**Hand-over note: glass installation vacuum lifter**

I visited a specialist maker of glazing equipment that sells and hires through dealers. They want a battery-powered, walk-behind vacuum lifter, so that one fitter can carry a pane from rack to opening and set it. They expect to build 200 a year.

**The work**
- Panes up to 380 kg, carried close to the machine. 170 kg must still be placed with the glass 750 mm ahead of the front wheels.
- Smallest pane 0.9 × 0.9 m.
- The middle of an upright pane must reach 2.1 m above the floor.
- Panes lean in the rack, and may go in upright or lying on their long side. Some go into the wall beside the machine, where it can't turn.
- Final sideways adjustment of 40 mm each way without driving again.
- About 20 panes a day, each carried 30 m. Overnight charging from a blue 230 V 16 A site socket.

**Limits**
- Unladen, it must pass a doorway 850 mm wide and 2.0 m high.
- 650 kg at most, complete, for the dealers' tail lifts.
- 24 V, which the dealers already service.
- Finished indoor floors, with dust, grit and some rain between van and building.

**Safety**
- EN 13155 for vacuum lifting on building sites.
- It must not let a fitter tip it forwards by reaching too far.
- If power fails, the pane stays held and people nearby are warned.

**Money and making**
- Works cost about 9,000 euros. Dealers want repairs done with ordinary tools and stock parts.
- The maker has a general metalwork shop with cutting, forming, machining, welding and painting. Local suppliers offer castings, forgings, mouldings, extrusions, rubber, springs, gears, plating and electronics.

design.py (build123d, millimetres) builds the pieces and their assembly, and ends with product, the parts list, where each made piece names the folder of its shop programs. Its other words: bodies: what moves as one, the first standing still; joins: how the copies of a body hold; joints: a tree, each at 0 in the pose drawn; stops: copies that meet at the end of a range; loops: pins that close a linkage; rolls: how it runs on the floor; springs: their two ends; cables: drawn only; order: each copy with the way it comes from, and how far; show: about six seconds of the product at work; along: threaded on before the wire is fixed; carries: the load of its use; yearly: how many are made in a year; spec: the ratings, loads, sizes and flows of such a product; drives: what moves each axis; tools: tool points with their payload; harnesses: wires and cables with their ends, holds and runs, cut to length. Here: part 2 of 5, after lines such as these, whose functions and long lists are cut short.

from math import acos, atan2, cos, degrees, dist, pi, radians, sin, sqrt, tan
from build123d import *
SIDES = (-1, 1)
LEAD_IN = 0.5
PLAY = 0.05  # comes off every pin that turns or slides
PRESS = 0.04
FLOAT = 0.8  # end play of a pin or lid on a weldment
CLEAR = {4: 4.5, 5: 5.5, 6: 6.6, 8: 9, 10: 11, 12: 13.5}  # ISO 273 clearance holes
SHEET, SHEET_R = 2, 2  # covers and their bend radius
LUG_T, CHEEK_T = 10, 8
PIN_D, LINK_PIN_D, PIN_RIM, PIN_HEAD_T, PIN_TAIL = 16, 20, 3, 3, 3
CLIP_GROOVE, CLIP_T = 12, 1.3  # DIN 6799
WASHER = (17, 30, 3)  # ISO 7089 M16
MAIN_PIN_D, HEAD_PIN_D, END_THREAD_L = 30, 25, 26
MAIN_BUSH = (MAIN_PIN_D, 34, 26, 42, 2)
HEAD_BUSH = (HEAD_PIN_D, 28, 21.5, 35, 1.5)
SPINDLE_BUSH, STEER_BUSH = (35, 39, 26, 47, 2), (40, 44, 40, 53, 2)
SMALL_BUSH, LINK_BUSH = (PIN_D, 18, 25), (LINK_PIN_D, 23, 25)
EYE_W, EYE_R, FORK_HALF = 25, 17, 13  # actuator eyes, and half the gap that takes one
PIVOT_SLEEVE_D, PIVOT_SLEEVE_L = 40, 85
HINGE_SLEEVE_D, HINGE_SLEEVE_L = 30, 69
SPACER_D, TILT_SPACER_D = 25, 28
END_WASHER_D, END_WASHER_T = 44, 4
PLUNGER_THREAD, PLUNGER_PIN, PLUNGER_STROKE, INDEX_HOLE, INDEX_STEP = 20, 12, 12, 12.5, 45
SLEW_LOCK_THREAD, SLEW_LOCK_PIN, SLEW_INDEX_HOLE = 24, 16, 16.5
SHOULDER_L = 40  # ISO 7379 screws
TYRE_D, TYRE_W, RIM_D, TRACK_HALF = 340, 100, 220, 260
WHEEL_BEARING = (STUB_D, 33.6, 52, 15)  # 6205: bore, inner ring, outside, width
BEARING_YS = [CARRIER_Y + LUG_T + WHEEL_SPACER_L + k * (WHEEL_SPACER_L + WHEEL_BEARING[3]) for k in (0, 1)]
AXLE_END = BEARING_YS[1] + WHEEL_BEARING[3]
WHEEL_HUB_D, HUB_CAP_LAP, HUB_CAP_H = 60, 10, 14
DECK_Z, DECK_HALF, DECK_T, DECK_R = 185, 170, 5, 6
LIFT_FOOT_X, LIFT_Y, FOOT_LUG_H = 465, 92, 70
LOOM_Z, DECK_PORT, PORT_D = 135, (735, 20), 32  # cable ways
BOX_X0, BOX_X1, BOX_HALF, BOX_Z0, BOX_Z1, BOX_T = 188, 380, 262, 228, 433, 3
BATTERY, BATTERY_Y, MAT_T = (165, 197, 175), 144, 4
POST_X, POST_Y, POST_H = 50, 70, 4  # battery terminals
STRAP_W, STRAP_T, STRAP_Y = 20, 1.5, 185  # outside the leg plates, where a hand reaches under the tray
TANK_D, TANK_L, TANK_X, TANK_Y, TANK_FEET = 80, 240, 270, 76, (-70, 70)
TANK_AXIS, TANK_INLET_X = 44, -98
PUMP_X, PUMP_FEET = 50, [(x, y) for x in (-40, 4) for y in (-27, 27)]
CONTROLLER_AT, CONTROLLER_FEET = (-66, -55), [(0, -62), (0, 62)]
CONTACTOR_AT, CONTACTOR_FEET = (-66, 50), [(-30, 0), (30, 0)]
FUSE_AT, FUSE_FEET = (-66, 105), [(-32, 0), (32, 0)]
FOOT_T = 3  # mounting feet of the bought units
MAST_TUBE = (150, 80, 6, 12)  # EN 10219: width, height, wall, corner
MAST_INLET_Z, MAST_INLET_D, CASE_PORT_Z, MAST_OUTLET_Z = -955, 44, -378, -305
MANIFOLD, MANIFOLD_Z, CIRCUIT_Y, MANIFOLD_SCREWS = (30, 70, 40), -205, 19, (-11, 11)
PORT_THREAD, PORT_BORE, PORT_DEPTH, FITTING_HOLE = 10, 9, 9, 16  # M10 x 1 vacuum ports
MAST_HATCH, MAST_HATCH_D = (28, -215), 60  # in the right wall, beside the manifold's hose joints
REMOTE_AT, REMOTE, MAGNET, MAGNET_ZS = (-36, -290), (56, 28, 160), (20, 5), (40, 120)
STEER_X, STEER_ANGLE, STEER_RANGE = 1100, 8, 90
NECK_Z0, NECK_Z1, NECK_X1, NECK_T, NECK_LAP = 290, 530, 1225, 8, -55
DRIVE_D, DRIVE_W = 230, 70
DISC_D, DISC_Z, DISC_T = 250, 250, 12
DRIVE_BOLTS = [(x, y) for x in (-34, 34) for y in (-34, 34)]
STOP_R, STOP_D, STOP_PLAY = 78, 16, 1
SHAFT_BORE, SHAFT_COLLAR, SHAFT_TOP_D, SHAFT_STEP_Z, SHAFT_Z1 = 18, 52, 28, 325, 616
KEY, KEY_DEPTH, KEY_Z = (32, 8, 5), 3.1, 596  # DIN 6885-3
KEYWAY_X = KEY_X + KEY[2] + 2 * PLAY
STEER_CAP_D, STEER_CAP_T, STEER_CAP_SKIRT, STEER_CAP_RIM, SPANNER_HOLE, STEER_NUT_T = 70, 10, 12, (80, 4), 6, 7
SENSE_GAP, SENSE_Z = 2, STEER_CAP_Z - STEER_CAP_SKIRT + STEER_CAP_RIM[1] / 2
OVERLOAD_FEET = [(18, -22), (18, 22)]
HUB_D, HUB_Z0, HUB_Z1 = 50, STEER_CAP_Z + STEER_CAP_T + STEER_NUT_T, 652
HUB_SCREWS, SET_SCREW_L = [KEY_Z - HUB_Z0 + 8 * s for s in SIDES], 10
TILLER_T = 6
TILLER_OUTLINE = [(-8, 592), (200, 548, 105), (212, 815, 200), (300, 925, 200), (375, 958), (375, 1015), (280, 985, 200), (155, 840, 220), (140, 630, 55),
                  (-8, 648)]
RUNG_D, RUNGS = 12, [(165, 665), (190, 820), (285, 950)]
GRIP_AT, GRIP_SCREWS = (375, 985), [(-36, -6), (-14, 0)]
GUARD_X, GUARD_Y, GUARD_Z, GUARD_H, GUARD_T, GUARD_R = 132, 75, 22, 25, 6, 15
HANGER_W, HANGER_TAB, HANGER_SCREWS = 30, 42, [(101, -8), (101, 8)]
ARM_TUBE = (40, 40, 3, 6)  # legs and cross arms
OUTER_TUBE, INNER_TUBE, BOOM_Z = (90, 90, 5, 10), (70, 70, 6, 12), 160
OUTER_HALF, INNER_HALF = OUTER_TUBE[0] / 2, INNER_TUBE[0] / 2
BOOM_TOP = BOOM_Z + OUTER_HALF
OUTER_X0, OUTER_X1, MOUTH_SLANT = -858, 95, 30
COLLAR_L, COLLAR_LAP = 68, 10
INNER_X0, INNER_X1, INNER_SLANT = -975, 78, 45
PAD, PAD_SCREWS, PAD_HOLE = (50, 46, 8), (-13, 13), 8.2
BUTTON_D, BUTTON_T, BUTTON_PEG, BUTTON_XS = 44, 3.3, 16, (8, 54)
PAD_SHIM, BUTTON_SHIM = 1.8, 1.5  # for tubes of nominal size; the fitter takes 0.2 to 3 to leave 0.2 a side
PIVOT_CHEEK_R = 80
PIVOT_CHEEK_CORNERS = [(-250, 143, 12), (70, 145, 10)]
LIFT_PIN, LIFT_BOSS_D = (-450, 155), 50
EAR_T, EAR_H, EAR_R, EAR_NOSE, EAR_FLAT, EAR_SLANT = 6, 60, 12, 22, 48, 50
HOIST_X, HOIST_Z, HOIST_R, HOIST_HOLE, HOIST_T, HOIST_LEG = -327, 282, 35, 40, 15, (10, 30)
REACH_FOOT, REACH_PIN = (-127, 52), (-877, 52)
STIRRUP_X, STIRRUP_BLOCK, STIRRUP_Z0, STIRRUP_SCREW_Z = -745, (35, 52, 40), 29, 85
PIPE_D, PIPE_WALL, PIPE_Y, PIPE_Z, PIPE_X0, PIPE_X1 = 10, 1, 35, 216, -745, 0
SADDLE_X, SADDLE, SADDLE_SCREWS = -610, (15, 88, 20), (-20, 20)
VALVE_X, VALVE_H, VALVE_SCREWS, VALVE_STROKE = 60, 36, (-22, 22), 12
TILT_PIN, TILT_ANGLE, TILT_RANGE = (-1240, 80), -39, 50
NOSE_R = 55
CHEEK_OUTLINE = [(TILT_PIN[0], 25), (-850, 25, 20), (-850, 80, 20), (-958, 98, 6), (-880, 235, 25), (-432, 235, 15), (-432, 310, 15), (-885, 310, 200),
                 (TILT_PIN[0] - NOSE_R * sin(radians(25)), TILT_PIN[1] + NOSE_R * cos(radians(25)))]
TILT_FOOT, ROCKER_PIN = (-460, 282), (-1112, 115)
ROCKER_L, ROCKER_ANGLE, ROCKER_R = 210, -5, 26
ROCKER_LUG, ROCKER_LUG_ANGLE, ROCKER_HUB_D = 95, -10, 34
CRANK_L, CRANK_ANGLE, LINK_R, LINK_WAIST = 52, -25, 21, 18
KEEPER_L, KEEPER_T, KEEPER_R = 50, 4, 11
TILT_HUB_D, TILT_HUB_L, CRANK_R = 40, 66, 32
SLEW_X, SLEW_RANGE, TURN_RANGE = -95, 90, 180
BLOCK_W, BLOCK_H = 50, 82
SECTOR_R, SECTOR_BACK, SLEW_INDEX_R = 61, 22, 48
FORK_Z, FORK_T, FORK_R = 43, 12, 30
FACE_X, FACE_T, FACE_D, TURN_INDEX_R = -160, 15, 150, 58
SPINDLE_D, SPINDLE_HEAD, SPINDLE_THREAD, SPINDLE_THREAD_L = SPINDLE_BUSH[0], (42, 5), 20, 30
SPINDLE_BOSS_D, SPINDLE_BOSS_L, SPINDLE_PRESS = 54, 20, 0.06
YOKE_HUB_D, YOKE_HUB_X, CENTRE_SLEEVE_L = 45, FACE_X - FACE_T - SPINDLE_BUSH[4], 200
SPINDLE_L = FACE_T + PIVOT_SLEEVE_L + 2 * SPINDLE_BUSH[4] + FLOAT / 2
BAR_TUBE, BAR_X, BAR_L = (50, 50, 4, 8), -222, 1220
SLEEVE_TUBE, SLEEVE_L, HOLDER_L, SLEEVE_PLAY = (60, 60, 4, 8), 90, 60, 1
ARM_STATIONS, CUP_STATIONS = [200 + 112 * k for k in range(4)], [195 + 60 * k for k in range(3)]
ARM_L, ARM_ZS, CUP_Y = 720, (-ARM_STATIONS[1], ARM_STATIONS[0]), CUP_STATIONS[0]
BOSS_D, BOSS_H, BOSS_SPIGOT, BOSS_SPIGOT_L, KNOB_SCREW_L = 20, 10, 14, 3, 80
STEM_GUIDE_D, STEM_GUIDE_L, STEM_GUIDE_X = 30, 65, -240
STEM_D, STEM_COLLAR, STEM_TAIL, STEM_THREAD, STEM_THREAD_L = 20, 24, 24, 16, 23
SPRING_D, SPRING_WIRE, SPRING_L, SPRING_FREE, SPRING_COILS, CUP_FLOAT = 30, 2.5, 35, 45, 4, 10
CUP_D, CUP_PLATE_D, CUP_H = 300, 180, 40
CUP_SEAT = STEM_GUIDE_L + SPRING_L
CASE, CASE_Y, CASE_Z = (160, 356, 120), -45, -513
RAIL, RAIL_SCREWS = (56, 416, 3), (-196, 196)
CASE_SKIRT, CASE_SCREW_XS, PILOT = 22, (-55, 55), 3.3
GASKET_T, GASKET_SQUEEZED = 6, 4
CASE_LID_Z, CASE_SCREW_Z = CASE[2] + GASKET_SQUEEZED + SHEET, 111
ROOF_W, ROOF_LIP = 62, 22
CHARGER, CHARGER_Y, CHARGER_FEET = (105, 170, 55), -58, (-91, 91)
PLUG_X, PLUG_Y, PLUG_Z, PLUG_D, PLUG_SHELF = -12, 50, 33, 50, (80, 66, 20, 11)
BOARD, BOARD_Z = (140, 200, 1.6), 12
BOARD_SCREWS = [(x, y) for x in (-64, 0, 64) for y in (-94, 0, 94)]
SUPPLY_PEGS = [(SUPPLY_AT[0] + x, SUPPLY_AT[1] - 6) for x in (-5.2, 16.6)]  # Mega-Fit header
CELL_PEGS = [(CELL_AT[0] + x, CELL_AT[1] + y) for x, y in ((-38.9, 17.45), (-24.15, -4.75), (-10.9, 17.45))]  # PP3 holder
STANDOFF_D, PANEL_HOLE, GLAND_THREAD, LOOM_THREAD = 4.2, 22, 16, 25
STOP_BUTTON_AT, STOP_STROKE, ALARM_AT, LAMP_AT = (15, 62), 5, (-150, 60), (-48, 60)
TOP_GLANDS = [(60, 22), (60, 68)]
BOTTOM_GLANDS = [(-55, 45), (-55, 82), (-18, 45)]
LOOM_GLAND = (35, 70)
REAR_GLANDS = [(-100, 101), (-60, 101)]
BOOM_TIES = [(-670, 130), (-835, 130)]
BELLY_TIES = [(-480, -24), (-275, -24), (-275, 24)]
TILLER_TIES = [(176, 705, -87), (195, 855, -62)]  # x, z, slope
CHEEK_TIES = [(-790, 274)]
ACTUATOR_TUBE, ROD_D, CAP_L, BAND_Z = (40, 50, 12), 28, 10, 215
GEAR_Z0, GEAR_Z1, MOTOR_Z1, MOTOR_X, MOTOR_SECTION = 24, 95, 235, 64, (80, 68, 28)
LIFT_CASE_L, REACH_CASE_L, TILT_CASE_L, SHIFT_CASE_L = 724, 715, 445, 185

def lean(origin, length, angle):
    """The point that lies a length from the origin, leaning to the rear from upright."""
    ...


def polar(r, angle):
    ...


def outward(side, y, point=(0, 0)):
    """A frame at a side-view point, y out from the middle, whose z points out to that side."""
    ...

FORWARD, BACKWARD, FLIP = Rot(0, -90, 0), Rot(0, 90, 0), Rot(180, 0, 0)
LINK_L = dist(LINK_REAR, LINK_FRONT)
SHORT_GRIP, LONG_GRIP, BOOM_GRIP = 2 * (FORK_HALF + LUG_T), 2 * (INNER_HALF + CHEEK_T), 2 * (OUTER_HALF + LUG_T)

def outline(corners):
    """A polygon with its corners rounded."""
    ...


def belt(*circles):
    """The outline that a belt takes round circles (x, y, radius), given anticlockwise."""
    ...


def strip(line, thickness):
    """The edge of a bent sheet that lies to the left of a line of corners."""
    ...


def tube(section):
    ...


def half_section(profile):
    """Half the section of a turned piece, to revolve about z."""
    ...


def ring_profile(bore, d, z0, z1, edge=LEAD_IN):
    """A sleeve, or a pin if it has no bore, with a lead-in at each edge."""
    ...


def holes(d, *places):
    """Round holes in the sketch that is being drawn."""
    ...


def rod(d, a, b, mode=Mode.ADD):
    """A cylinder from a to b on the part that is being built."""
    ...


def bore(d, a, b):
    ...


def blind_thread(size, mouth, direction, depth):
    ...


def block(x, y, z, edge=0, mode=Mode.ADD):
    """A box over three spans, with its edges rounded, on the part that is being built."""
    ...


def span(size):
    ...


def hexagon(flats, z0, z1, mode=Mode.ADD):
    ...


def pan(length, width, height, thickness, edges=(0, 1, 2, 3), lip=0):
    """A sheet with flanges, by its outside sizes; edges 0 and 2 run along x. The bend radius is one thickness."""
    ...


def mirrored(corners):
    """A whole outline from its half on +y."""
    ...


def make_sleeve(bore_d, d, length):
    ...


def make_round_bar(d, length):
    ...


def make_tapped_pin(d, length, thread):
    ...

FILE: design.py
def make_steering_disc():
    """The arc slot ends on the stop pin at full lock."""
    swing = STEER_RANGE - degrees(STOP_PLAY / STOP_R)
    with BuildPart() as disc:
        with BuildSketch():
            Circle(DISC_D / 2)
            holes(STEER_BUSH[0] + 0.2, (0, 0))
            holes(CLEAR[10], *DRIVE_BOLTS)
            holes(CLEAR[6], *[(s * x, y) for s in SIDES for x, y in HANGER_SCREWS])
            SlotArc(Edge.make_circle(STOP_R, start_angle=180 - swing, end_angle=180 + swing), STOP_D + 2 * STOP_PLAY, mode=Mode.SUBTRACT)
        extrude(amount=DISC_T)
    return disc.part


def make_guard_half():
    with BuildPart() as guard:
        extrude(strip([(0, -GUARD_Y), (GUARD_X, -GUARD_Y, GUARD_R), (GUARD_X, GUARD_Y, GUARD_R), (0, GUARD_Y)], GUARD_T), GUARD_H)
    return guard.part


def make_guard_hanger():
    x = GUARD_X - GUARD_T
    with BuildPart() as hanger:
        extrude(Plane.XZ * strip([(x, GUARD_Z + 5), (x, DISC_Z, DECK_R + GUARD_T), (x - HANGER_TAB, DISC_Z)], GUARD_T), HANGER_W / 2, both=True)
        for screw in HANGER_SCREWS:
            bore(6, (*screw, DISC_Z), (*screw, DISC_Z - GUARD_T))
    return hanger.part


def make_tiller_hub():
    """Stands on the steering nut. A key carries the torque, and two set screws tighten on the key's back."""
    with BuildPart() as hub:
        revolve(half_section(ring_profile(SHAFT_TOP_D, HUB_D, 0, HUB_Z1 - HUB_Z0)))
        block((0, KEYWAY_X), span(KEY[1]), (0, HUB_Z1 - HUB_Z0), mode=Mode.SUBTRACT)
        for z in HUB_SCREWS:
            bore(6, (HUB_D, 0, z), (0, 0, z))
    return hub.part


def make_tiller_plate():
    with BuildPart() as plate:
        with BuildSketch():
            add(outline(TILLER_OUTLINE))
            holes(CLEAR[6], *[(GRIP_AT[0] + x, GRIP_AT[1] + z) for x, z in GRIP_SCREWS])
            holes(5, *[(x, z) for x, z, _ in TILLER_TIES])
        extrude(amount=TILLER_T)
    return plate.part


def make_tiller_rung():
    return make_round_bar(RUNG_D, HUB_D)


# Boom

def make_outer_boom():
    """Of tube with its inside seam scarfed."""
    with BuildPart() as boom:
        extrude(Plane.YZ.offset(OUTER_X1) * tube(OUTER_TUBE), OUTER_X0 - OUTER_X1 - OUTER_HALF)
        split(bisect_by=Plane((OUTER_X0, 0, 0), z_dir=(cos(radians(MOUTH_SLANT)), 0, -sin(radians(MOUTH_SLANT)))))
        for x, y in [*[(VALVE_X + x, 0) for x in VALVE_SCREWS], *[(SADDLE_X, y) for y in SADDLE_SCREWS]]:
            bore(5, (x, y, OUTER_HALF), (x, y, 0))
        for x, z in BOOM_TIES:
            bore(5, (x, -OUTER_HALF, z - BOOM_Z), (x, 0, z - BOOM_Z))
        for x, y in BELLY_TIES:
            bore(5, (x, y, -OUTER_HALF), (x, y, 0))
    return boom.part


def slanted(points, slant):
    return [(x + y * tan(radians(slant)), y) for x, y in points]


def make_mouth_layer(ends, width, thickness, hole, slant=0):
    """A plate, shim or pad of the boom's mouth, about the middle of its two screws."""
    with BuildPart() as layer:
        with BuildSketch():
            add(outline(slanted(mirrored([(x, width / 2) for x in ends]), slant)))
            holes(hole, *slanted([(0, y) for y in PAD_SCREWS], slant))
        extrude(amount=thickness)
    return layer.part


def make_collar_plate(width=OUTER_TUBE[0], slant=0):
    """Four plates lap the end of the tube, and stand out beyond it round the slide pads."""
    return make_mouth_layer([x + COLLAR_LAP / 2 for x in span(COLLAR_L)], width, CHEEK_T, 8, slant)


def make_collar_side():
    return make_collar_plate(OUTER_TUBE[1] + 2 * CHEEK_T, MOUTH_SLANT)


def make_stirrup_block():
    length, width, height = STIRRUP_BLOCK
    belly = BOOM_Z - OUTER_HALF
    with BuildPart() as post:
        block(span(length), span(width), (belly - height, belly))
        for s in SIDES:
            blind_thread(6, (0, s * width / 2, STIRRUP_SCREW_Z), (0, -s, 0), 12)
    return post.part


def make_stirrup():
    """Steadies the tube of the telescope actuator."""
    y, top = STIRRUP_BLOCK[1] / 2, STIRRUP_SCREW_Z + 9
    with BuildPart() as stirrup:
        extrude(Plane.YZ * strip([(y, top), (y, STIRRUP_Z0, BOX_T), (-y, STIRRUP_Z0, BOX_T), (-y, top)], BOX_T), STIRRUP_BLOCK[0] / 2, both=True)
        bore(CLEAR[6], (0, -2 * y, STIRRUP_SCREW_Z), (0, 2 * y, STIRRUP_SCREW_Z))
    return stirrup.part


def make_pivot_cheek():
    with BuildPart() as cheek:
        with BuildSketch():
            add(belt(PIVOT_CHEEK_CORNERS[0], (0, 0, PIVOT_CHEEK_R), PIVOT_CHEEK_CORNERS[1]))
            holes(MAIN_PIN_D, (0, 0))
            holes(PIN_D, REACH_FOOT)
        extrude(amount=LUG_T)
    return cheek.part


def make_lift_boss():
    length = LIFT_Y - FORK_HALF - OUTER_HALF
    floor = length + 2 * FORK_HALF + EAR_T - SHOULDER_L
    with BuildPart() as boss:
        revolve(half_section([(12, 0), (LIFT_BOSS_D, 0), (LIFT_BOSS_D, length - 8), (LIFT_BOSS_D - 16, length), (PIN_D + 2 * LEAD_IN, length),
                              (PIN_D, length - LEAD_IN), (PIN_D, floor), (12, floor)]))
    return boss.part


def make_lift_ear():
    """Carries the outer end of the lift screw, and sweeps back to the boom's side."""
    y = LIFT_Y + FORK_HALF
    foot = EAR_FLAT + (y - OUTER_HALF) / tan(radians(EAR_SLANT))
    with BuildPart() as ear:
        extrude(strip([(-EAR_NOSE, y), (EAR_FLAT, y, EAR_R), (foot, OUTER_HALF)], EAR_T), EAR_H / 2, both=True)
        fillet(ear.edges().filter_by(Axis.Y).group_by(Axis.X)[0], EAR_NOSE - 2)
        bore(PIN_D, (0, y, 0), (0, y + EAR_T, 0))
    return ear.part


def make_ear_cap():
    """Closes the ear from above, so that it can't twist."""
    y, half = LIFT_Y + FORK_HALF + EAR_T / 2, EAR_T / 2
    foot = EAR_FLAT + (y - OUTER_HALF) / tan(radians(EAR_SLANT))
    with BuildPart() as cap:
        with BuildSketch():
            add(outline([(0, OUTER_HALF), (foot, OUTER_HALF), (foot, OUTER_HALF + half), (EAR_FLAT + half, y, EAR_R), (0, y)]))
        extrude(amount=EAR_T)
    return cap.part


def make_hoist_eye():
    """Straddles the boom, so that a slanting pull goes into its side walls."""
    inner, outer, foot = OUTER_HALF + 0.3, OUTER_HALF + HOIST_LEG[0], BOOM_TOP - HOIST_LEG[1]
    with BuildPart() as eye:
        with BuildSketch():
            add(belt((PIPE_D - outer, PIPE_Z, PIPE_D), (outer - PIPE_D, PIPE_Z, PIPE_D), (0, HOIST_Z, HOIST_R)))
            add(outline([(-outer, foot), (-inner, foot), (-inner, BOOM_TOP, OUTER_TUBE[3]), (inner, BOOM_TOP, OUTER_TUBE[3]), (inner, foot), (outer, foot),
                         (outer, PIPE_Z), (-outer, PIPE_Z)]))
            holes(HOIST_HOLE, (0, HOIST_Z))
            with Locations(*[(s * PIPE_Y, BOOM_TOP) for s in SIDES]):
                SlotCenterToCenter(2 * (PIPE_Z - BOOM_TOP), PIPE_D + 4, rotation=90, mode=Mode.SUBTRACT)
        extrude(amount=HOIST_T)
    return eye.part


def make_inner_boom():
    with BuildPart() as boom:
        extrude(Plane.YZ.offset(INNER_X1) * tube(INNER_TUBE), INNER_X0 - INNER_X1 - INNER_TUBE[1])
        split(bisect_by=Plane((INNER_X0, 0, 0), z_dir=(cos(radians(INNER_SLANT)), 0, -sin(radians(INNER_SLANT)))))
        for x in BUTTON_XS:
            bore(BUTTON_PEG, (x, -INNER_HALF, 0), (x, INNER_HALF, 0))
            bore(BUTTON_PEG, (x, 0, -INNER_HALF), (x, 0, INNER_HALF))
    return boom.part


def make_head_cheek():
    with BuildPart() as cheek:
        with BuildSketch():
            add(outline(CHEEK_OUTLINE))
            with Locations(TILT_PIN):
                Circle(NOSE_R)
            holes(HEAD_PIN_D, TILT_PIN)
            holes(LINK_PIN_D, ROCKER_PIN, TILT_FOOT)
            holes(PIN_D, REACH_PIN)
            holes(8, (TILT_PIN[0] + KEEPER_L, TILT_PIN[1]))
            holes(5, *CHEEK_TIES)
        extrude(amount=CHEEK_T)
    return cheek.part


def make_slide_pad(slant=0):
    """Acetal, which spares the inner boom's coat. The tips of two screws in the collar peg it."""
    return make_mouth_layer(span(PAD[0]), *PAD[1:], PAD_HOLE, slant)


def make_side_pad():
    return make_slide_pad(MOUTH_SLANT)


def make_pad_shim(slant=0):
    return make_mouth_layer(span(PAD[0]), PAD[1], PAD_SHIM, CLEAR[8], slant)


def make_side_shim():
    return make_pad_shim(MOUTH_SLANT)


def make_slide_button():
    peg, depth = BUTTON_PEG + 0.1, INNER_TUBE[2] + BUTTON_SHIM
    with BuildPart() as button:
        revolve(half_section([(0, -depth), (peg - 1, -depth), (peg, LEAD_IN - depth), (peg, 0), (BUTTON_D, 0), (BUTTON_D, BUTTON_T - LEAD_IN),
                              (BUTTON_D - 2 * LEAD_IN, BUTTON_T), (0, BUTTON_T)]))
    return button.part


def make_button_shim():
    return make_ring(BUTTON_PEG + 0.5, BUTTON_D, BUTTON_SHIM)


def make_main_pin():
    return make_tapped_pin(MAIN_PIN_D, BOOM_GRIP, 12)


def make_tilt_pin():
    return make_tapped_pin(HEAD_PIN_D, LONG_GRIP, 12)


def make_slew_pin():
    return make_tapped_pin(HEAD_PIN_D, 2 * (FORK_Z + FORK_T), 12)


def make_clevis_pin(size, grip):
    """A thick pin steps down at its tail to take a washer and the same clip as a thin one."""
    stepped = size > PIN_D
    d, tail, head, top = size - PLAY, PIN_D - PLAY, size + 2 * PIN_RIM, grip / 2
    groove = -top - WASHER[2] * stepped - FLOAT
    under = groove - CLIP_T - 0.05
    end = under - PIN_TAIL
    step = [(tail, -top), (d - 2 * LEAD_IN, -top), (d, LEAD_IN - top)] if stepped else []
    with BuildPart() as pin:
        revolve(half_section([(0, end), (tail - 2 * LEAD_IN, end), (tail, end + LEAD_IN), (tail, under), (CLIP_GROOVE, under), (CLIP_GROOVE, groove),
                              (tail, groove), *step,
                              (d, top), (head, top), *ring_profile(0, head, top, top + PIN_HEAD_T)[2:5]]))
    return pin.part


def make_short_pin():
    return make_clevis_pin(PIN_D, SHORT_GRIP)


def make_long_pin():
    return make_clevis_pin(PIN_D, LONG_GRIP)


def make_anchor_pin():
    return make_clevis_pin(PIN_D, BOOM_GRIP)


def make_link_pin():
    return make_clevis_pin(LINK_PIN_D, SHORT_GRIP)


def make_cheek_pin():
    return make_clevis_pin(LINK_PIN_D, LONG_GRIP)


def make_tilt_spacer():
    return make_sleeve(LINK_PIN_D + 0.5, TILT_SPACER_D, INNER_HALF - FORK_HALF)


def make_eye_spacer():
    return make_sleeve(PIN_D + 0.5, SPACER_D, INNER_HALF - FORK_HALF)


def make_anchor_spacer():
    return make_sleeve(PIN_D + 0.5, SPACER_D, OUTER_HALF - FORK_HALF)


def make_keeper():
    with BuildPart() as keeper:
        with BuildSketch():
            add(belt((0, 0, END_WASHER_D / 2), (KEEPER_L, 0, KEEPER_R)))
            holes(CLEAR[12], (0, 0))
            holes(CLEAR[8], (KEEPER_L, 0))
        extrude(amount=KEEPER_T)
    return keeper.part


def make_vacuum_pipe():
    with BuildPart() as pipe:
        with BuildSketch():
            Circle(PIPE_D / 2)
            holes(PIPE_D - 2 * PIPE_WALL, (0, 0))
        extrude(amount=PIPE_X1 - PIPE_X0)
    return pipe.part


def make_pipe_saddle():
    length, width, height = SADDLE
    with BuildPart() as saddle:
        block(span(length), span(width), (0, height))
        for s in SIDES:
            bore(PIPE_D + 0.2, (-length, s * PIPE_Y, PIPE_Z - BOOM_TOP), (length, s * PIPE_Y, PIPE_Z - BOOM_TOP))
        for y in SADDLE_SCREWS:
            bore(CLEAR[5], (0, y, 0), (0, y, height))
    return saddle.part


def make_manifold():
    """Each circuit comes in at the back, and has its switch below and its filter above."""
    depth, width, height = MANIFOLD
    with BuildPart() as manifold:
        Box(depth, width, height)
        for y in (-CIRCUIT_Y, CIRCUIT_Y):
            bore(PORT_BORE, (0, y, -height / 2), (0, y, height / 2))
            bore(PORT_BORE, (-depth / 2, y, 0), (1, y, 0))
            bore(PORT_THREAD, (-depth / 2, y, 0), (PORT_DEPTH - depth / 2, y, 0))
            for s in SIDES:
                bore(PORT_THREAD, (0, y, s * height / 2), (0, y, s * (height / 2 - PORT_DEPTH)))
        for z in MANIFOLD_SCREWS:
            bore(CLEAR[6], (-depth / 2, 0, z), (depth / 2, 0, z))
    return manifold.part


# Tilt linkage and head

def make_rocker_plate():
    lug = lean((0, 0), ROCKER_LUG, ROCKER_LUG_ANGLE)
    with BuildPart() as plate:
        with BuildSketch():
            add(belt((0, 0, ROCKER_R), (0, ROCKER_L, ROCKER_R), (*lug, ROCKER_R)))
            holes(ROCKER_HUB_D + 0.2, (0, 0))
            holes(LINK_PIN_D, (0, ROCKER_L), lug)
        extrude(amount=LUG_T)
    return plate.part


def make_rocker_hub():
    return make_sleeve(LINK_BUSH[1], ROCKER_HUB_D, HINGE_SLEEVE_L)


def make_tilt_link():
    with BuildPart() as link:
        with BuildSketch() as bone:
            Rectangle(LINK_WAIST, LINK_L, align=(Align.CENTER, Align.MIN))
            with Locations((0, 0), (0, LINK_L)):
                Circle(LINK_R)
            fillet(bone.vertices().filter_by_position(Axis.X, *span(LINK_WAIST + 1)), 2 * LINK_R)
            holes(LINK_BUSH[1], (0, 0), (0, LINK_L))
        extrude(amount=EYE_W)
    return link.part


def make_crank_plate():
    pin, face, half = lean((0, 0), CRANK_L, CRANK_ANGLE), SLEW_X + BLOCK_W / 2, BLOCK_H / 2 - 4
    with BuildPart() as plate:
        with BuildSketch():
            add(belt((0, 0, CRANK_R), (*pin, LINK_R)))
            add(outline(mirrored([(face, half), (0, CRANK_R)])))
            holes(TILT_HUB_D + 0.2, (0, 0))
            holes(LINK_PIN_D, pin)
        extrude(amount=LUG_T)
    return plate.part


def make_tilt_hub():
    return make_sleeve(HEAD_BUSH[1], TILT_HUB_D, TILT_HUB_L)


def make_slew_block():
    with BuildPart() as knuckle:
        Box(BLOCK_W, BLOCK_W, BLOCK_H)
        Hole(HEAD_BUSH[1] / 2)
        chamfer(knuckle.edges().filter_by(GeomType.CIRCLE), LEAD_IN)
    return knuckle.part


def make_slew_sector():
    with BuildPart() as sector:
        with BuildSketch():
            Circle(SECTOR_R)
            with Locations((SECTOR_BACK + SECTOR_R, 0)):
                Rectangle(2 * SECTOR_R, 2 * SECTOR_R, mode=Mode.SUBTRACT)
            Rectangle(BLOCK_W, BLOCK_W + 0.3, mode=Mode.SUBTRACT)
            holes(SLEW_INDEX_HOLE, *[polar(SLEW_INDEX_R, 180 + a) for a in range(-SLEW_RANGE, SLEW_RANGE + 1, INDEX_STEP)])
        extrude(amount=LUG_T)
    return sector.part


def make_fork_plate():
    with BuildPart() as plate:
        with BuildSketch():
            add(outline(mirrored([(FACE_X - SLEW_X, FORK_R + 4), (FORK_R, FORK_R, FORK_R - 2)])))
            holes(HEAD_PIN_D, (0, 0))
            holes(SLEW_LOCK_THREAD, (-SLEW_INDEX_R, 0))
        extrude(amount=FORK_T)
    return plate.part


def make_fork_face():
    with BuildPart() as disc:
        with BuildSketch():
            Circle(FACE_D / 2)
            holes(SPINDLE_D, (0, 0))
            with PolarLocations(TURN_INDEX_R, 360 // INDEX_STEP):
                Circle(INDEX_HOLE / 2, mode=Mode.SUBTRACT)
        extrude(amount=FACE_T)
    return disc.part


def make_spindle_boss():
    """Lengthens the spindle's seat behind the fork face."""
    return make_sleeve(SPINDLE_D, SPINDLE_BOSS_D, SPINDLE_BOSS_L)


def make_spindle():
    """Pressed in from behind up to its head, and not welded. The rated pane bends it with 190 MPa."""
    (head_d, head_t), d, seat, end = SPINDLE_HEAD, SPINDLE_D - PLAY, SPINDLE_D + SPINDLE_PRESS, SPINDLE_L + SPINDLE_THREAD_L
    back = -SPINDLE_BOSS_L - head_t
    with BuildPart() as spindle:
        revolve(half_section([(0, back), (head_d - 2, back), (head_d, back + 1), (head_d, -SPINDLE_BOSS_L), (seat, -SPINDLE_BOSS_L), (seat, FACE_T - 1),
                              (d, FACE_T), (d, SPINDLE_L - 1), (d - 2, SPINDLE_L), (SPINDLE_THREAD, SPINDLE_L), (SPINDLE_THREAD, end - 1.5),
                              (SPINDLE_THREAD - 3, end), (0, end)]))
    return spindle.part


# Yoke

def make_yoke_bar():
    """An arm's screw passes a hole in the rear wall, so that it can't slip, and clamps on the front wall."""
    with BuildPart() as bar:
        extrude(tube(BAR_TUBE), BAR_L / 2, both=True)
        bore(YOKE_HUB_D, (-BAR_TUBE[0], 0, 0), (BAR_TUBE[0], 0, 0))
        for z in [s * station for s in SIDES for station in ARM_STATIONS]:
            bore(CLEAR[10], (BAR_TUBE[0], 0, z), (0, 0, z))
    return bar.part


def make_centre_sleeve():
    """Doubles the bar where the hub passes through it."""
    with BuildPart() as sleeve:
        extrude(tube(SLEEVE_TUBE), CENTRE_SLEEVE_L / 2, both=True)
        bore(YOKE_HUB_D, (-SLEEVE_TUBE[0], 0, 0), (SLEEVE_TUBE[0], 0, 0))
    return sleeve.part


def make_yoke_hub():
    return make_sleeve(SPINDLE_BUSH[1], YOKE_HUB_D, PIVOT_SLEEVE_L)


def make_index_disc():
    with BuildPart() as disc:
        with BuildSketch():
            Circle(FACE_D / 2)
            holes(YOKE_HUB_D + 0.2, (0, 0))
            holes(PLUNGER_THREAD, (0, -TURN_INDEX_R))
        extrude(amount=LUG_T)
    return disc.part


def make_arm_sleeve():
    with BuildPart() as sleeve:
        extrude(tube(SLEEVE_TUBE), SLEEVE_L / 2, both=True)
        bore(BOSS_SPIGOT, (SLEEVE_TUBE[0], 0, 0), (0, 0, 0))
    return sleeve.part


def make_cross_arm():
    with BuildPart() as arm:
        extrude(tube(ARM_TUBE), ARM_L / 2, both=True)
        for z in [s * station for s in SIDES for station in CUP_STATIONS]:
            bore(CLEAR[10], (*ARM_TUBE[:2], z), (0, 0, z))
    return arm.part


def make_cup_holder():
    """Its screw comes in over a corner, passes a hole in the arm, and wedges the arm into the opposite corner."""
    with BuildPart() as holder:
        extrude(Plane.XZ * tube(BAR_TUBE), HOLDER_L / 2, both=True)
        bore(BOSS_SPIGOT, (BAR_TUBE[0], 0, -BAR_TUBE[0]), (0, 0, 0))
    return holder.part


def make_clamp_boss():
    spigot = BOSS_SPIGOT - 0.2
    with BuildPart() as boss:
        revolve(half_section([(10, -BOSS_SPIGOT_L), (spigot, -BOSS_SPIGOT_L), (spigot, 0), (BOSS_D, 0), (BOSS_D, BOSS_H - 1), (BOSS_D - 2, BOSS_H),
                              (10, BOSS_H)]))
    return boss.part


def make_stem_guide():
    return make_sleeve(STEM_D, STEM_GUIDE_D, STEM_GUIDE_L)


def make_cup_stem():
    """Hollow: the vacuum passes through it. Its z starts at the rear of the guide."""
    d, collar, end = STEM_D - 2 * PLAY, STEM_GUIDE_L + CUP_FLOAT, CUP_SEAT + STEM_THREAD_L
    with BuildPart() as stem:
        revolve(half_section([(PORT_THREAD, -STEM_TAIL), (STEM_THREAD - 2, -STEM_TAIL), (STEM_THREAD, 1 - STEM_TAIL), (STEM_THREAD, 0), (d, 0), (d, collar),
                              (STEM_COLLAR, collar), (STEM_COLLAR, CUP_SEAT), (STEM_THREAD, CUP_SEAT), (STEM_THREAD, end - 1.5), (STEM_THREAD - 3, end),
                              (PORT_BORE, end), (PORT_BORE, PORT_DEPTH - STEM_TAIL), (PORT_THREAD, PORT_DEPTH - STEM_TAIL)]))
    return stem.part


def make_cup_spring():
    return make_ring(SPRING_D - 2 * SPRING_WIRE, SPRING_D, SPRING_L)


# Control box

def make_control_box():
    x, y = CASE[0] / 2, CASE[1] / 2
    screws = [(PILOT, u, CASE_SCREW_Z) for u in CASE_SCREW_XS]
    with BuildPart() as box:
        pan(*CASE, SHEET, lip=1.5)
        for d, u, z in [(PANEL_HOLE, *STOP_BUTTON_AT), *[(GLAND_THREAD, *p) for p in TOP_GLANDS], *screws]:
            bore(d, (u, -y, z), (u, SHEET - y, z))
        for d, u, z in [(LOOM_THREAD, *LOOM_GLAND), *[(GLAND_THREAD, *p) for p in BOTTOM_GLANDS], *screws]:
            bore(d, (u, y, z), (u, y - SHEET, z))
        for d, v, z in [(PORT_D, CASE_Z - CASE_PORT_Z, -CASE_Y), *[(GLAND_THREAD, *p) for p in REAR_GLANDS]]:
            bore(d, (x, v, z), (x - SHEET, v, z))
        for place in (ALARM_AT, LAMP_AT):
            bore(PANEL_HOLE, (-x, *place), (SHEET - x, *place))
        for d, u, v in [*[(STANDOFF_D, *p) for p in BOARD_SCREWS], *[(PILOT, 0, CHARGER_Y + v) for v in CHARGER_FEET]]:
            bore(d, (u, v, 0), (u, v, SHEET))
    return box.part


def make_control_lid():
    with BuildPart() as lid:
        pan(CASE[0], CASE[1] + 2 * SHEET + FLOAT, CASE_SKIRT, SHEET, edges=(0, 2))
        for x in CASE_SCREW_XS:
            bore(CLEAR[4], (x, -CASE[1], CASE_LID_Z - CASE_SCREW_Z), (x, CASE[1], CASE_LID_Z - CASE_SCREW_Z))
    return lid.part


def make_lid_gasket():
    with BuildPart() as gasket:
        with BuildSketch():
            Rectangle(CASE[0], CASE[1])
            Rectangle(CASE[0] - 24, CASE[1] - 24, mode=Mode.SUBTRACT)
        extrude(amount=GASKET_T)
    return gasket.part


def make_box_rail():
    with BuildPart() as rail:
        with BuildSketch():
            RectangleRounded(RAIL[0], RAIL[1], 6)
            holes(CLEAR[6], *[(0, z) for z in RAIL_SCREWS])
            holes(PORT_D, (0, CASE_PORT_Z - CASE_Z))
        extrude(amount=RAIL[2])
    return rail.part


def make_charger_roof():
    with BuildPart() as roof:
        pan(CASE[0], ROOF_W, ROOF_LIP, SHEET, edges=(0, 2))
    return roof.part

def make_plug_holder():
    """A fork with turned-up tips: the plug is lifted over them."""
    width, reach, leg, tip = PLUG_SHELF
    with BuildPart() as holder:
        extrude(Plane.YZ * strip([(-tip, reach), (0, reach, SHEET_R), (0, 0, SHEET + SHEET_R), (leg, 0)], SHEET), width / 2, both=True)
        bore(PLUG_D + 0.5, (0, 0, PLUG_Z), (0, SHEET, PLUG_Z))
        block(span(PLUG_D + 0.5), (-tip, SHEET), (PLUG_Z, reach + SHEET), mode=Mode.SUBTRACT)
    return holder.part


def make_control_board():
    with BuildPart() as board:
        with BuildSketch():
            Rectangle(BOARD[0], BOARD[1])
            holes(3.2, *BOARD_SCREWS)
            holes(3, *SUPPLY_PEGS)
            holes(2.6, *CELL_PEGS)
        extrude(amount=BOARD[2])
    return board.part



def make_ring(bore_d, d, width):
    with BuildPart() as ring:
        with BuildSketch():
            Circle(d / 2)
            holes(bore_d, (0, 0))
        extrude(amount=width)
    return ring.part


def make_key():
    with BuildPart() as key:
        with BuildSketch():
            SlotOverall(*KEY[:2])
        extrude(amount=KEY[2])
    return key.part


def make_thin_nut(size, flats, height):
    with BuildPart() as nut:
        hexagon(flats, 0, height)
        bore(size, (0, 0, 0), (0, 0, height))
    return nut.part


def make_flanged_bush(bore_d, d, length, rim, rim_t):
    with BuildPart() as bush:
        revolve(half_section([(bore_d, rim_t - length), (d - 1, rim_t - length), (d, rim_t - length + 1), (d, 0), (rim, 0), (rim, rim_t), (bore_d + 1, rim_t),
                              (bore_d, rim_t - 0.5)]))
    return bush.part


def make_hex_bolt(size, length):
    flats, height = {8: (13, 5.3), 10: (16, 6.4), 12: (18, 7.5)}[size]
    with BuildPart() as bolt:
        hexagon(flats, 0, height)
        revolve(half_section([(0, 0), (1.2 * flats, 0), (1.2 * flats, height - 1.2), (0.95 * flats, height), (0, height)]), mode=Mode.INTERSECT)
        rod(size, (0, 0, 0), (0, 0, -length))
    return bolt.part


def make_cap_screw(size, length):
    head, key = {5: (8.5, 4), 6: (10, 5)}[size]
    with BuildPart() as screw:
        revolve(half_section([(0, -length), (size, -length), (size, 0), (head, 0), (head, size - 0.5), (head - 1, size), (0, size)]))
        hexagon(key, size / 2, size, Mode.SUBTRACT)
    return screw.part


def make_button_screw(size, length):
    head, height, key = {3: (5.7, 1.65, 2), 4.2: (8, 3, 2.5), 5: (9.5, 2.75, 3), 6: (10.5, 3.3, 4), 8: (14, 4.4, 5)}[size]
    with BuildPart() as screw:
        revolve(half_section([(0, -length), (size, -length), (size, 0), (head, 0), (head, 0.2 * height), (0.82 * head, 0.7 * height), (0.5 * head, height),
                              (0, height)]))
        hexagon(key, 0.3 * height, height, Mode.SUBTRACT)
    return screw.part


def make_set_screw():
    with BuildPart() as screw:
        rod(6, (0, 0, 0), (0, 0, -SET_SCREW_L))
        hexagon(3, -3.5, 0, Mode.SUBTRACT)
    return screw.part


def make_shoulder_screw():
    d = PIN_D - 0.03
    with BuildPart() as screw:
        revolve(half_section([(0, -SHOULDER_L - 18), (12, -SHOULDER_L - 18), (12, -SHOULDER_L), (d, -SHOULDER_L), (d, 0), (24, 0), (24, 10), (22, 11),
                              (0, 11)]))
        hexagon(8, 5, 11, Mode.SUBTRACT)
    return screw.part


def make_lock_nut(size):
    flats, metal, height = {16: (24, 14.8, 19.6), 20: (30, 18, 24)}[size]
    with BuildPart() as nut:
        hexagon(flats, 0, metal)
        revolve(half_section([(0, metal), (0.94 * flats, metal), (0.8 * flats, height), (0, height)]))
        bore(size, (0, 0, 0), (0, 0, height))
    return nut.part


def make_steering_nut():
    with BuildPart() as nut:
        with BuildSketch():
            Circle(22.5)
            holes(MAIN_BUSH[0], (0, 0))
            with PolarLocations(22.5, 4):
                Rectangle(4, 5, mode=Mode.SUBTRACT)
        extrude(amount=STEER_NUT_T)
        revolve(half_section([(38, 0), (46, 0), (46, 2)]), mode=Mode.SUBTRACT)
    return nut.part


def make_clip(groove, d, thickness, mouth):
    with BuildPart() as clip:
        with BuildSketch():
            Circle(d / 2)
            holes(groove, (0, 0))
            Rectangle(d, mouth, align=(Align.MAX, Align.CENTER), mode=Mode.SUBTRACT)
        extrude(amount=thickness)
    return clip.part


def make_star_knob(d, size, length):
    """Its origin is under the hub."""
    with BuildPart() as knob:
        with BuildSketch(Plane.XY.offset(0.25 * d)) as star:
            Circle(d / 2)
            with PolarLocations(0.56 * d, 6):
                Circle(0.17 * d, mode=Mode.SUBTRACT)
            fillet(star.vertices(), 0.05 * d)
        extrude(amount=0.28 * d)
        rod(0.45 * d + 3, (0, 0, 0), (0, 0, 0.25 * d))
        rod(size, (0, 0, 0), (0, 0, -length))
    return knob.part


def make_tube_plug(section):
    width, height, wall, corner = section
    with BuildPart() as plug:
        with BuildSketch():
            RectangleRounded(width, height, corner)
        extrude(amount=4)
        chamfer(plug.edges().group_by(Axis.Z)[-1], 1.5)
        extrude(tube((width - 2 * (wall - PRESS), height - 2 * (wall - PRESS), 2, corner - wall + PRESS)), -14)
    return plug.part


def make_mast_plug():
    with BuildPart() as plug:
        add(make_grommet(MAST_HATCH_D, MAST_TUBE[2]))
        rod(MAST_HATCH_D, (0, 0, 0), (0, 0, 2))
    return plug.part


def make_plunger_body(size=PLUNGER_THREAD, pin=PLUNGER_PIN, nose=LUG_T):
    with BuildPart() as body:
        hexagon({20: 24, 24: 27}[size], 0, 10)
        rod(size, (0, 0, -nose), (0, 0, 0))
        rod(size - 1, (0, 0, 10), (0, 0, 22))
        bore(pin + 0.1, (0, 0, -nose), (0, 0, 22))
        bore(pin + 3, (0, 0, 2), (0, 0, 5 + PLUNGER_STROKE))
    return body.part


def make_plunger_pin(d=PLUNGER_PIN, nose=LUG_T):
    tip, collar = -nose - PLUNGER_STROKE, d + 2.8
    with BuildPart() as pin:
        revolve(half_section([(0, tip), (d - 2, tip), (d, tip + 1), (d, 2), (collar, 2), (collar, 5), (d, 5), (d, 22), (d + 6, 22), (d + 6, 32), (33, 36, 2),
                              (33, 44, 3), (0, 44)]))
    return pin.part


def make_tyre():
    half, bead = TYRE_W / 2, RIM_D - 16
    grooves = [p for z in (26, 9) for p in ((TYRE_D, z + 2), (TYRE_D - 8, z + 1.5), (TYRE_D - 8, z - 1.5), (TYRE_D, z - 2))]
    with BuildPart() as tyre:
        revolve(half_section(mirrored([(bead, half - 12), (RIM_D, half - 12), (RIM_D + 30, half, 25), (TYRE_D - 24, half, 16), (TYRE_D, half - 16, 8),
                                       *grooves])))
    return tyre.part


def make_rim():
    """Pressed dish on a hub tube; z points outward from the middle of the tyre."""
    lip, bead, seat = TYRE_W / 2 - 12, RIM_D - 16, WHEEL_BEARING[2] - PRESS
    z0, z1, width = BEARING_YS[0] - TRACK_HALF, AXLE_END - TRACK_HALF, WHEEL_BEARING[3]
    with BuildPart() as rim:
        revolve(half_section([(seat, z0), (WHEEL_HUB_D, z0), (WHEEL_HUB_D, 14), (96, 14), (140, -4), (bead - 8, -4), (bead - 8, -lip - 4),
                              (RIM_D, -lip - 4), (RIM_D, -lip), (bead, -lip), (bead, lip), (RIM_D, lip),
                              (RIM_D, lip + 5, 2), (bead - 8, lip + 5, 5), (bead - 10, 22, 4), (bead - 26, 18, 4), (bead - 34, 0, 6), (142, 0, 10),
                              (98, 18, 10), (WHEEL_HUB_D, 18, 3), (WHEEL_HUB_D, z1), (seat, z1),
                              (seat, z1 - width), (46, z1 - width), (46, z0 + width), (seat, z0 + width)]))
        rod(9, (0, 78, -2), (0, 72, 26))
    return rim.part


def make_hub_cap():
    d = WHEEL_HUB_D - 2 * PRESS
    with BuildPart() as cap:
        revolve(half_section([(d, -HUB_CAP_LAP), (d + 2, -HUB_CAP_LAP), (d + 2, HUB_CAP_H, 13), (0, HUB_CAP_H), (0, HUB_CAP_H - 1), (d, HUB_CAP_H - 1, 12)]))
    return cap.part


def make_drive_unit():
    z, gap = DRIVE_D / 2, DRIVE_W / 2 + 5
    with BuildPart() as unit:
        block(span(140), span(2 * gap + 36), (DISC_Z - 14, DISC_Z), 3)
        for s in SIDES:
            with BuildSketch(Plane.XZ.offset(s * gap)):
                add(belt((0, z, 65), (55, DISC_Z - 18, 12), (-55, DISC_Z - 18, 12)))
            extrude(amount=s * 18)
            casing = [(0, gap), (126, gap), (126, 100), (130, 100), (130, 112, 4), (90, 114), (90, 126, 5), (0, 126)]
            revolve(outward(s, 0, (0, z)) * half_section(casing), Axis((0, 0, z), (0, 1, 0)))
            for a in range(30, 360, 60):
                x, up = polar(54, a)
                rod(9, (x, s * 105, z + up), (x, s * 118, z + up))
        rod(60, (0, -gap, z), (0, gap, z))
        block(span(70), (-100, -gap - 4), (z + 55, z + 88), 5)
        for x, y in DRIVE_BOLTS:
            bore(10, (x, y, DISC_Z), (x, y, DISC_Z - 14))
    return unit.part


def make_drive_wheel():
    half = DRIVE_W / 2
    with BuildPart() as wheel:
        revolve(half_section(mirrored([(60.1, half + 4.8), (90, half + 4.8), (90, half - 4), (170, half - 4), (174, half), (DRIVE_D, half, 10)])))
    return wheel.part


GRIP_SECTIONS = [(0, 64, 58, 2), (50, 80, 64, 5), (120, 108, 72, 8), (180, 92, 72, 6), (250, 86, 64, 2)]  # x, width, height, rise
GRIP_LOOP = [(35, 15, -8), (62, 100, -28), (125, 172, -38), (190, 180, -16), (210, 130, 0)]
GRIP_BAR_D, GRIP_KEY, GRIP_KEY_AT, GRIP_KEY_YS = 28, (34, 18), (95, 8), (38, 56)


def make_tiller_head():
    bar_x = GRIP_LOOP[-1][0]
    with BuildPart() as head:
        for x, width, height, rise in GRIP_SECTIONS:
            with BuildSketch(Plane.YZ.offset(x)):
                with Locations((0, rise)):
                    RectangleRounded(width, height, 18)
        loft()
        for s in SIDES:
            with BuildLine() as loop:
                bow = Spline(*[(x, s * y, z) for x, y, z in GRIP_LOOP], tangents=[(0.2, s, 0), (0, -s, 0)])
                Line(bow @ 1, (bar_x, s * 20, 0))
            with BuildSketch(Plane(bow @ 0, z_dir=bow % 0)):
                Circle(GRIP_BAR_D / 2)
            sweep(path=loop.wire())
            with BuildSketch(outward(s, GRIP_KEY_YS[0], GRIP_KEY_AT)):
                SlotOverall(*GRIP_KEY)
            extrude(amount=GRIP_KEY_YS[1] - GRIP_KEY_YS[0], mode=Mode.SUBTRACT)
        block((-46, 2), span(HUB_D), (-18, 12))
        for x, z in GRIP_SCREWS:
            bore(6, (x, -HUB_D / 2, z), (x, HUB_D / 2, z))
    return head.part


def make_throttle():
    with BuildPart() as wing:
        with BuildSketch():
            Circle(23)
            add(belt((-48, 20, 7), (4, 12, 18)))
            add(belt((4, 0, 16), (16, -32, 7)))
            holes(GRIP_BAR_D, (0, 0))
        extrude(amount=36)
    return wing.part


def make_tiller_button():
    with BuildPart() as button:
        with BuildSketch():
            SlotOverall(*GRIP_KEY)
        extrude(amount=GRIP_KEY_YS[1] - GRIP_KEY_YS[0])
        fillet(button.edges().group_by(Axis.Z)[-1], 3)
    return button.part


def make_belly_button():
    x, width, height, rise = GRIP_SECTIONS[-1]
    with BuildPart() as button:
        with BuildSketch(Plane.YZ.offset(x)):
            with Locations((0, rise)):
                RectangleRounded(width + 14, height + 8, 22)
        extrude(amount=34)
        fillet(button.edges().group_by(Axis.X)[-1], 18)
    return button.part


def make_actuator_drive(length, d=ROD_D, pin=PIN_D, eye=EYE_R):
    """Rear eye, gearbox, motor with its band round the tube, and the liner and end cap that guide the rod."""
    depth, width, corner = MOTOR_SECTION
    front, back = -ACTUATOR_TUBE[0] / 2 - 4, MOTOR_X + depth / 2
    with BuildPart() as drive:
        extrude(Plane.XZ * outline([(front, GEAR_Z0, 10), (back, GEAR_Z0, 30), (back, GEAR_Z1), (front, GEAR_Z1)]), width / 2 - 1, both=True)
        fillet([e for e in drive.edges() if abs(e.center().Y) > 1 and e.center().Z < GEAR_Z1 - 1], 8)
        with BuildSketch(Plane.XY.offset(GEAR_Z0 + 32)):
            with Locations((MOTOR_X + 1, 0)):
                RectangleRounded(depth, width, corner)
        extrude(amount=MOTOR_Z1 - GEAR_Z0 - 32)
        fillet(drive.edges().group_by(Axis.Z)[-1], 7)
        with BuildSketch(Plane.XY.offset(BAND_Z)):
            with Locations((depth / 4, 0)):
                RectangleRounded(ACTUATOR_TUBE[0] + 4 + depth / 2, ACTUATOR_TUBE[1] + 4, ACTUATOR_TUBE[2])
            RectangleRounded(*ACTUATOR_TUBE, mode=Mode.SUBTRACT)
        extrude(amount=CAP_L)
        extrude(Plane.XZ * belt((0, 0, eye), (0, GEAR_Z0 + 5, EYE_R)), EYE_W / 2, both=True)
        rod(ROD_D + 8, (0, 0, GEAR_Z1), (0, 0, length - CAP_L))
        with BuildSketch(Plane.XY.offset(length - CAP_L)):
            RectangleRounded(ACTUATOR_TUBE[0] + 4, ACTUATOR_TUBE[1] + 4, ACTUATOR_TUBE[2])
        extrude(amount=CAP_L)
        bore(d + 0.1, (0, 0, GEAR_Z0 + 6), (0, 0, length))
        bore(pin, (0, -EYE_W, 0), (0, EYE_W, 0))
    return drive.part


def make_actuator_tube(length):
    with BuildPart() as sleeve:
        with BuildSketch(Plane.XY.offset(GEAR_Z1)):
            RectangleRounded(*ACTUATOR_TUBE)
            holes(ROD_D + 8, (0, 0))
            with GridLocations(1, ACTUATOR_TUBE[1], 1, 2):
                Rectangle(5, 4, mode=Mode.SUBTRACT)
        extrude(amount=length - CAP_L - GEAR_Z1)
    return sleeve.part


def make_actuator_rod(case_length, d=ROD_D, pin=PIN_D, eye=EYE_R):
    """Its origin is the middle of its eye."""
    with BuildPart() as ram:
        rod(d, (0, 0, GEAR_Z0 - case_length), (0, 0, -60))
        extrude(Plane.XZ * belt((0, 0, eye), (0, -14, eye - 8)), EYE_W / 2, both=True)
        rod(EYE_W - 1, (0, 0, -60), (0, 0, -12))
        bore(pin, (0, -EYE_W, 0), (0, EYE_W, 0))
    return ram.part


def make_shift_drive():
    with BuildPart() as drive:
        block((-22, 66), span(50), (GEAR_Z0, 70), 8)
        rod(46, (43, 0, 60), (43, 0, 150))
        rod(34, (0, 0, 60), (0, 0, SHIFT_CASE_L))
        extrude(Plane.XZ * belt((0, 0, EYE_R), (0, GEAR_Z0 + 5, EYE_R)), EYE_W / 2, both=True)
        bore(20.1, (0, 0, GEAR_Z0 + 6), (0, 0, SHIFT_CASE_L))
        bore(PIN_D, (0, -EYE_W, 0), (0, EYE_W, 0))
    return drive.part


def make_cup_plate():
    with BuildPart() as plate:
        revolve(half_section([(17, 0), (38, 0), (42, 9, 3), (CUP_PLATE_D, 12, 4), (CUP_PLATE_D, 20), (30, 20), (30, 31), (PORT_BORE, 31), (PORT_BORE, 27),
                              (STEM_THREAD, 27), (STEM_THREAD, 2.5), (17, 2.5)]))
        for a in range(0, 360, 60):
            rod(9, (*polar(70, a), 9), (*polar(70, a), 14))
    return plate.part


def make_cup_pad():
    ribs = [p for d in range(240, 30, -30) for p in ((d + 6, 33), (d + 4, 36), (d - 12, 36), (d - 14, 33))]
    with BuildPart() as pad:
        revolve(half_section([(30, 20), (CUP_PLATE_D, 20), (CUP_PLATE_D, 15), (240, 17, 30), (CUP_D, 35), (CUP_D, CUP_H), (CUP_D - 16, CUP_H), (262, 33), *ribs,
                              (30, 33)]))
        with BuildSketch(Plane.XY.offset(33)):  # channels lead the vacuum through the ribs
            with PolarLocations(72, 6):
                Rectangle(108, 4)
        extrude(amount=3, mode=Mode.SUBTRACT)
        bore(12, (*polar(70, 210), 26), (*polar(70, 210), CUP_H))  # the spare side port, left shut
    return pad.part


def make_battery():
    length, width, height = BATTERY
    with BuildPart() as battery:
        block(span(length), span(width), (0, height))
        fillet(battery.edges().filter_by(Axis.Z), 8)
        for s in SIDES:
            rod(18, (s * POST_X, POST_Y, height), (s * POST_X, POST_Y, height + POST_H))
            rod(6, (s * POST_X, POST_Y, height), (s * POST_X, POST_Y, height + POST_H + 9))
    return battery.part


def make_battery_strap():
    height = BATTERY[2] + MAT_T + BOX_T
    with BuildPart() as strap:
        with BuildSketch(Plane.XZ):
            with Locations((0, height / 2)):
                RectangleRounded(BATTERY[0] + 2 * STRAP_T, height + 2 * STRAP_T, STRAP_T)
                Rectangle(BATTERY[0], height, mode=Mode.SUBTRACT)
        extrude(amount=STRAP_W / 2, both=True)
        block(span(36), span(STRAP_W + 6), (height + STRAP_T, height + 11), 2)
    return strap.part


def make_tank():
    with BuildPart() as tank:
        revolve(Pos(0, 0, TANK_AXIS) * BACKWARD * half_section(mirrored([(0, TANK_L / 2), (TANK_D, TANK_L / 2, 10)])), Axis((0, 0, TANK_AXIS), (1, 0, 0)))
        for x in TANK_FEET:
            block((x - 10, x + 10), span(40), (0, 16))
            bore(6, (x, 0, 0), (x, 0, 11))
        rod(20, (TANK_INLET_X, 0, TANK_AXIS), (TANK_INLET_X, 0, 2 * TANK_AXIS))
        bore(PORT_THREAD, (TANK_INLET_X, 0, TANK_AXIS), (TANK_INLET_X, 0, 2 * TANK_AXIS))
        rod(14, (TANK_L / 2, 0, TANK_AXIS), (TANK_L / 2 + 16, 0, TANK_AXIS))
        bore(TANK_D - 18, (6 - TANK_L / 2, 0, TANK_AXIS), (TANK_L / 2 - 6, 0, TANK_AXIS))
        bore(5, (0, 0, TANK_AXIS), (TANK_L, 0, TANK_AXIS))
    return tank.part


def make_port_unit(d, length, passage=5):
    """A fitting, valve, filter or switch that screws into a vacuum port."""
    with BuildPart() as unit:
        hexagon(13, 0, 5)
        rod(PORT_THREAD, (0, 0, -7), (0, 0, 0))
        revolve(half_section([(0, 5), (d, 5, 1.5), (d, length - 4, 1.5), (9, length - 4), (9, length), (0, length)]))
        bore(5, (0, 0, -7), (0, 0, length if passage else 2))
    return unit.part


def make_pipe_coupling():
    with BuildPart() as coupling:
        revolve(half_section([(PIPE_D, -14), (16, -14), (16, 6), (13, 8), (13, 20), (5, 20), (5, 0), (PIPE_D, 0)]))
    return coupling.part


def make_hose_tee():
    with BuildPart() as tee:
        for d, mode in ((14, Mode.ADD), (5, Mode.SUBTRACT)):
            rod(d, (0, 0, -TEE_ARM), (0, 0, TEE_ARM), mode)
            rod(d - 0.5, (0, 0, 0), (TEE_ARM, 0, 0), mode)
        bore(HOSE_D, (0, 0, -TEE_ARM), (0, 0, -4))
    return tee.part


def feet(x, y, places):
    """The mounting plate of a bought unit."""
    block(x, y, (0, FOOT_T))
    for place in places:
        bore(CLEAR[5], (*place, 0), (*place, FOOT_T))


def studs(size, z, places):
    for place in places:
        rod(2 * size, (*place, z - 3), (*place, z))
        rod(size, (*place, z), (*place, z + 10))


def make_pump():
    with BuildPart() as pump:
        feet((-50, 55), span(66), PUMP_FEET)
        block((-45, 20), span(24), (FOOT_T, 16))
        rod(42, (-60, 0, 32), (20, 0, 32))
        block((18, 62), span(54), (2, 62), 5)
        block((14, 66), span(60), (62, 84), 4)
        rod(13, (66, 0, 73), (78, 0, 73))
    return pump.part


CONTROLLER_STUDS, CONTACTOR_STUDS, BREAKER_STUDS = [(18, y) for y in (42, 18, -6, -30)], [(0, 13), (0, -13)], [(-12, 0), (12, 0)]
FUSE_STUDS = [(x, y) for y in (-10, 10) for x in (-15, 15)]


def make_traction_controller():
    with BuildPart() as unit:
        feet(span(72), span(138), CONTROLLER_FEET)
        block(span(70), span(110), (1, 36), 3)
        studs(5, 39, CONTROLLER_STUDS)
    return unit.part


def make_contactor():
    with BuildPart() as unit:
        feet(span(74), span(30), CONTACTOR_FEET)
        block(span(42), span(48), (1, 58), 3)
        studs(6, 61, CONTACTOR_STUDS)
    return unit.part


def make_fuse_holder():
    with BuildPart() as unit:
        feet(span(76), span(42), FUSE_FEET)
        block(span(48), span(40), (1, 18), 2)
        for _, y in FUSE_STUDS[::2]:
            block(span(14), (y - 6, y + 6), (18, 24))
        studs(5, 21, FUSE_STUDS)
    return unit.part


def make_breaker():
    with BuildPart() as unit:
        revolve(half_section([(0, -36), (46, -36), (46, -BOX_T), (PANEL_HOLE, -BOX_T), (PANEL_HOLE, 10), (0, 10)]))
        block(span(18), span(9), (6, 28), 3)
        for x, y in BREAKER_STUDS:
            rod(6, (x, y, -36), (x, y, -47))
    return unit.part


def make_breaker_bezel():
    with BuildPart() as bezel:
        revolve(half_section([(PANEL_HOLE, 0), (56, 0), (52, 9, 3), (PANEL_HOLE, 9)]))
    return bezel.part


def make_hand_valve():
    """Two 3/2 slide valves on one spool: in, the cups are on vacuum; pulled out, they are vented. Its contact opens only when it is right out."""
    z, front = PIPE_Z - BOOM_TOP, PIPE_X1 - VALVE_X
    with BuildPart() as valve:
        block(span(70), span(88), (0, VALVE_H), 3)
        rod(20, (-10, 0, 34), (12, 0, 34))
        rod(14, (35, 0, 27), (45, 0, 27))
        bore(6.1, (28, 0, 27), (45, 0, 27))
        for s in SIDES:
            rod(18, (front - 14, s * PIPE_Y, z), (-30, s * PIPE_Y, z))
            bore(PIPE_D, (front - 14, s * PIPE_Y, z), (front, s * PIPE_Y, z))
            with BuildLine() as elbow:
                FilletPolyline((30, s * CIRCUIT_Y, 16), (70, s * CIRCUIT_Y, 16), (70, s * CIRCUIT_Y, -28), radius=16)
            with BuildSketch(Plane((30, s * CIRCUIT_Y, 16), z_dir=(1, 0, 0))):
                Circle(7)
            sweep(path=elbow.wire())
            bore(PORT_THREAD, (0, s * 44, 18), (0, s * 35, 18))
        for x in VALVE_SCREWS:
            bore(CLEAR[5], (x, 0, 0), (x, 0, VALVE_H))
    return valve.part


def make_valve_knob():
    with BuildPart() as knob:
        rod(6, (28, 0, 27), (88, 0, 27))
        with Locations((92, 0, 27)):
            Sphere(10)
    return knob.part


def make_overload_switch():
    """It looks to -x from over its origin."""
    with BuildPart() as unit:
        feet((5, 31), span(60), OVERLOAD_FEET)
        block((4, 32), span(26), (1, 25), 2)
        rod(8, (0, 0, SENSE_Z - NECK_Z1), (5, 0, SENSE_Z - NECK_Z1))
    return unit.part


def make_remote():
    width, depth, height = REMOTE
    with BuildPart() as remote:
        block(span(width), (0, depth), (0, height), 8)
        for x in (-12, 12):
            for z in range(40, 141, 25):
                rod(16, (x, depth - 1, z), (x, depth + 2, z))
        for z in MAGNET_ZS:
            bore(MAGNET[0], (0, 0, z), (0, MAGNET[1], z))
    return remote.part


def make_charger():
    width, length, depth = CHARGER
    with BuildPart() as charger:
        block(span(width), span(length), (0, depth), 12)
        block(span(40), span(length + 22), (0, 3))
        for y in CHARGER_FEET:
            bore(CLEAR[4], (0, y, 0), (0, y, 3))
    return charger.part


def make_mains_plug():
    """Hangs by its collar, cable end down."""
    with BuildPart() as plug:
        revolve(half_section([(0, -128), (22, -128), (30, -105), (38, -105), (PLUG_D, -60, 40), (PLUG_D, 0), (58, 0), (58, 6), (44, 6), (44, -25), (0, -25)]))
        for a in (30, 150, 270):
            rod(5, (*polar(12, a), -25), (*polar(12, a), 2))
    return plug.part
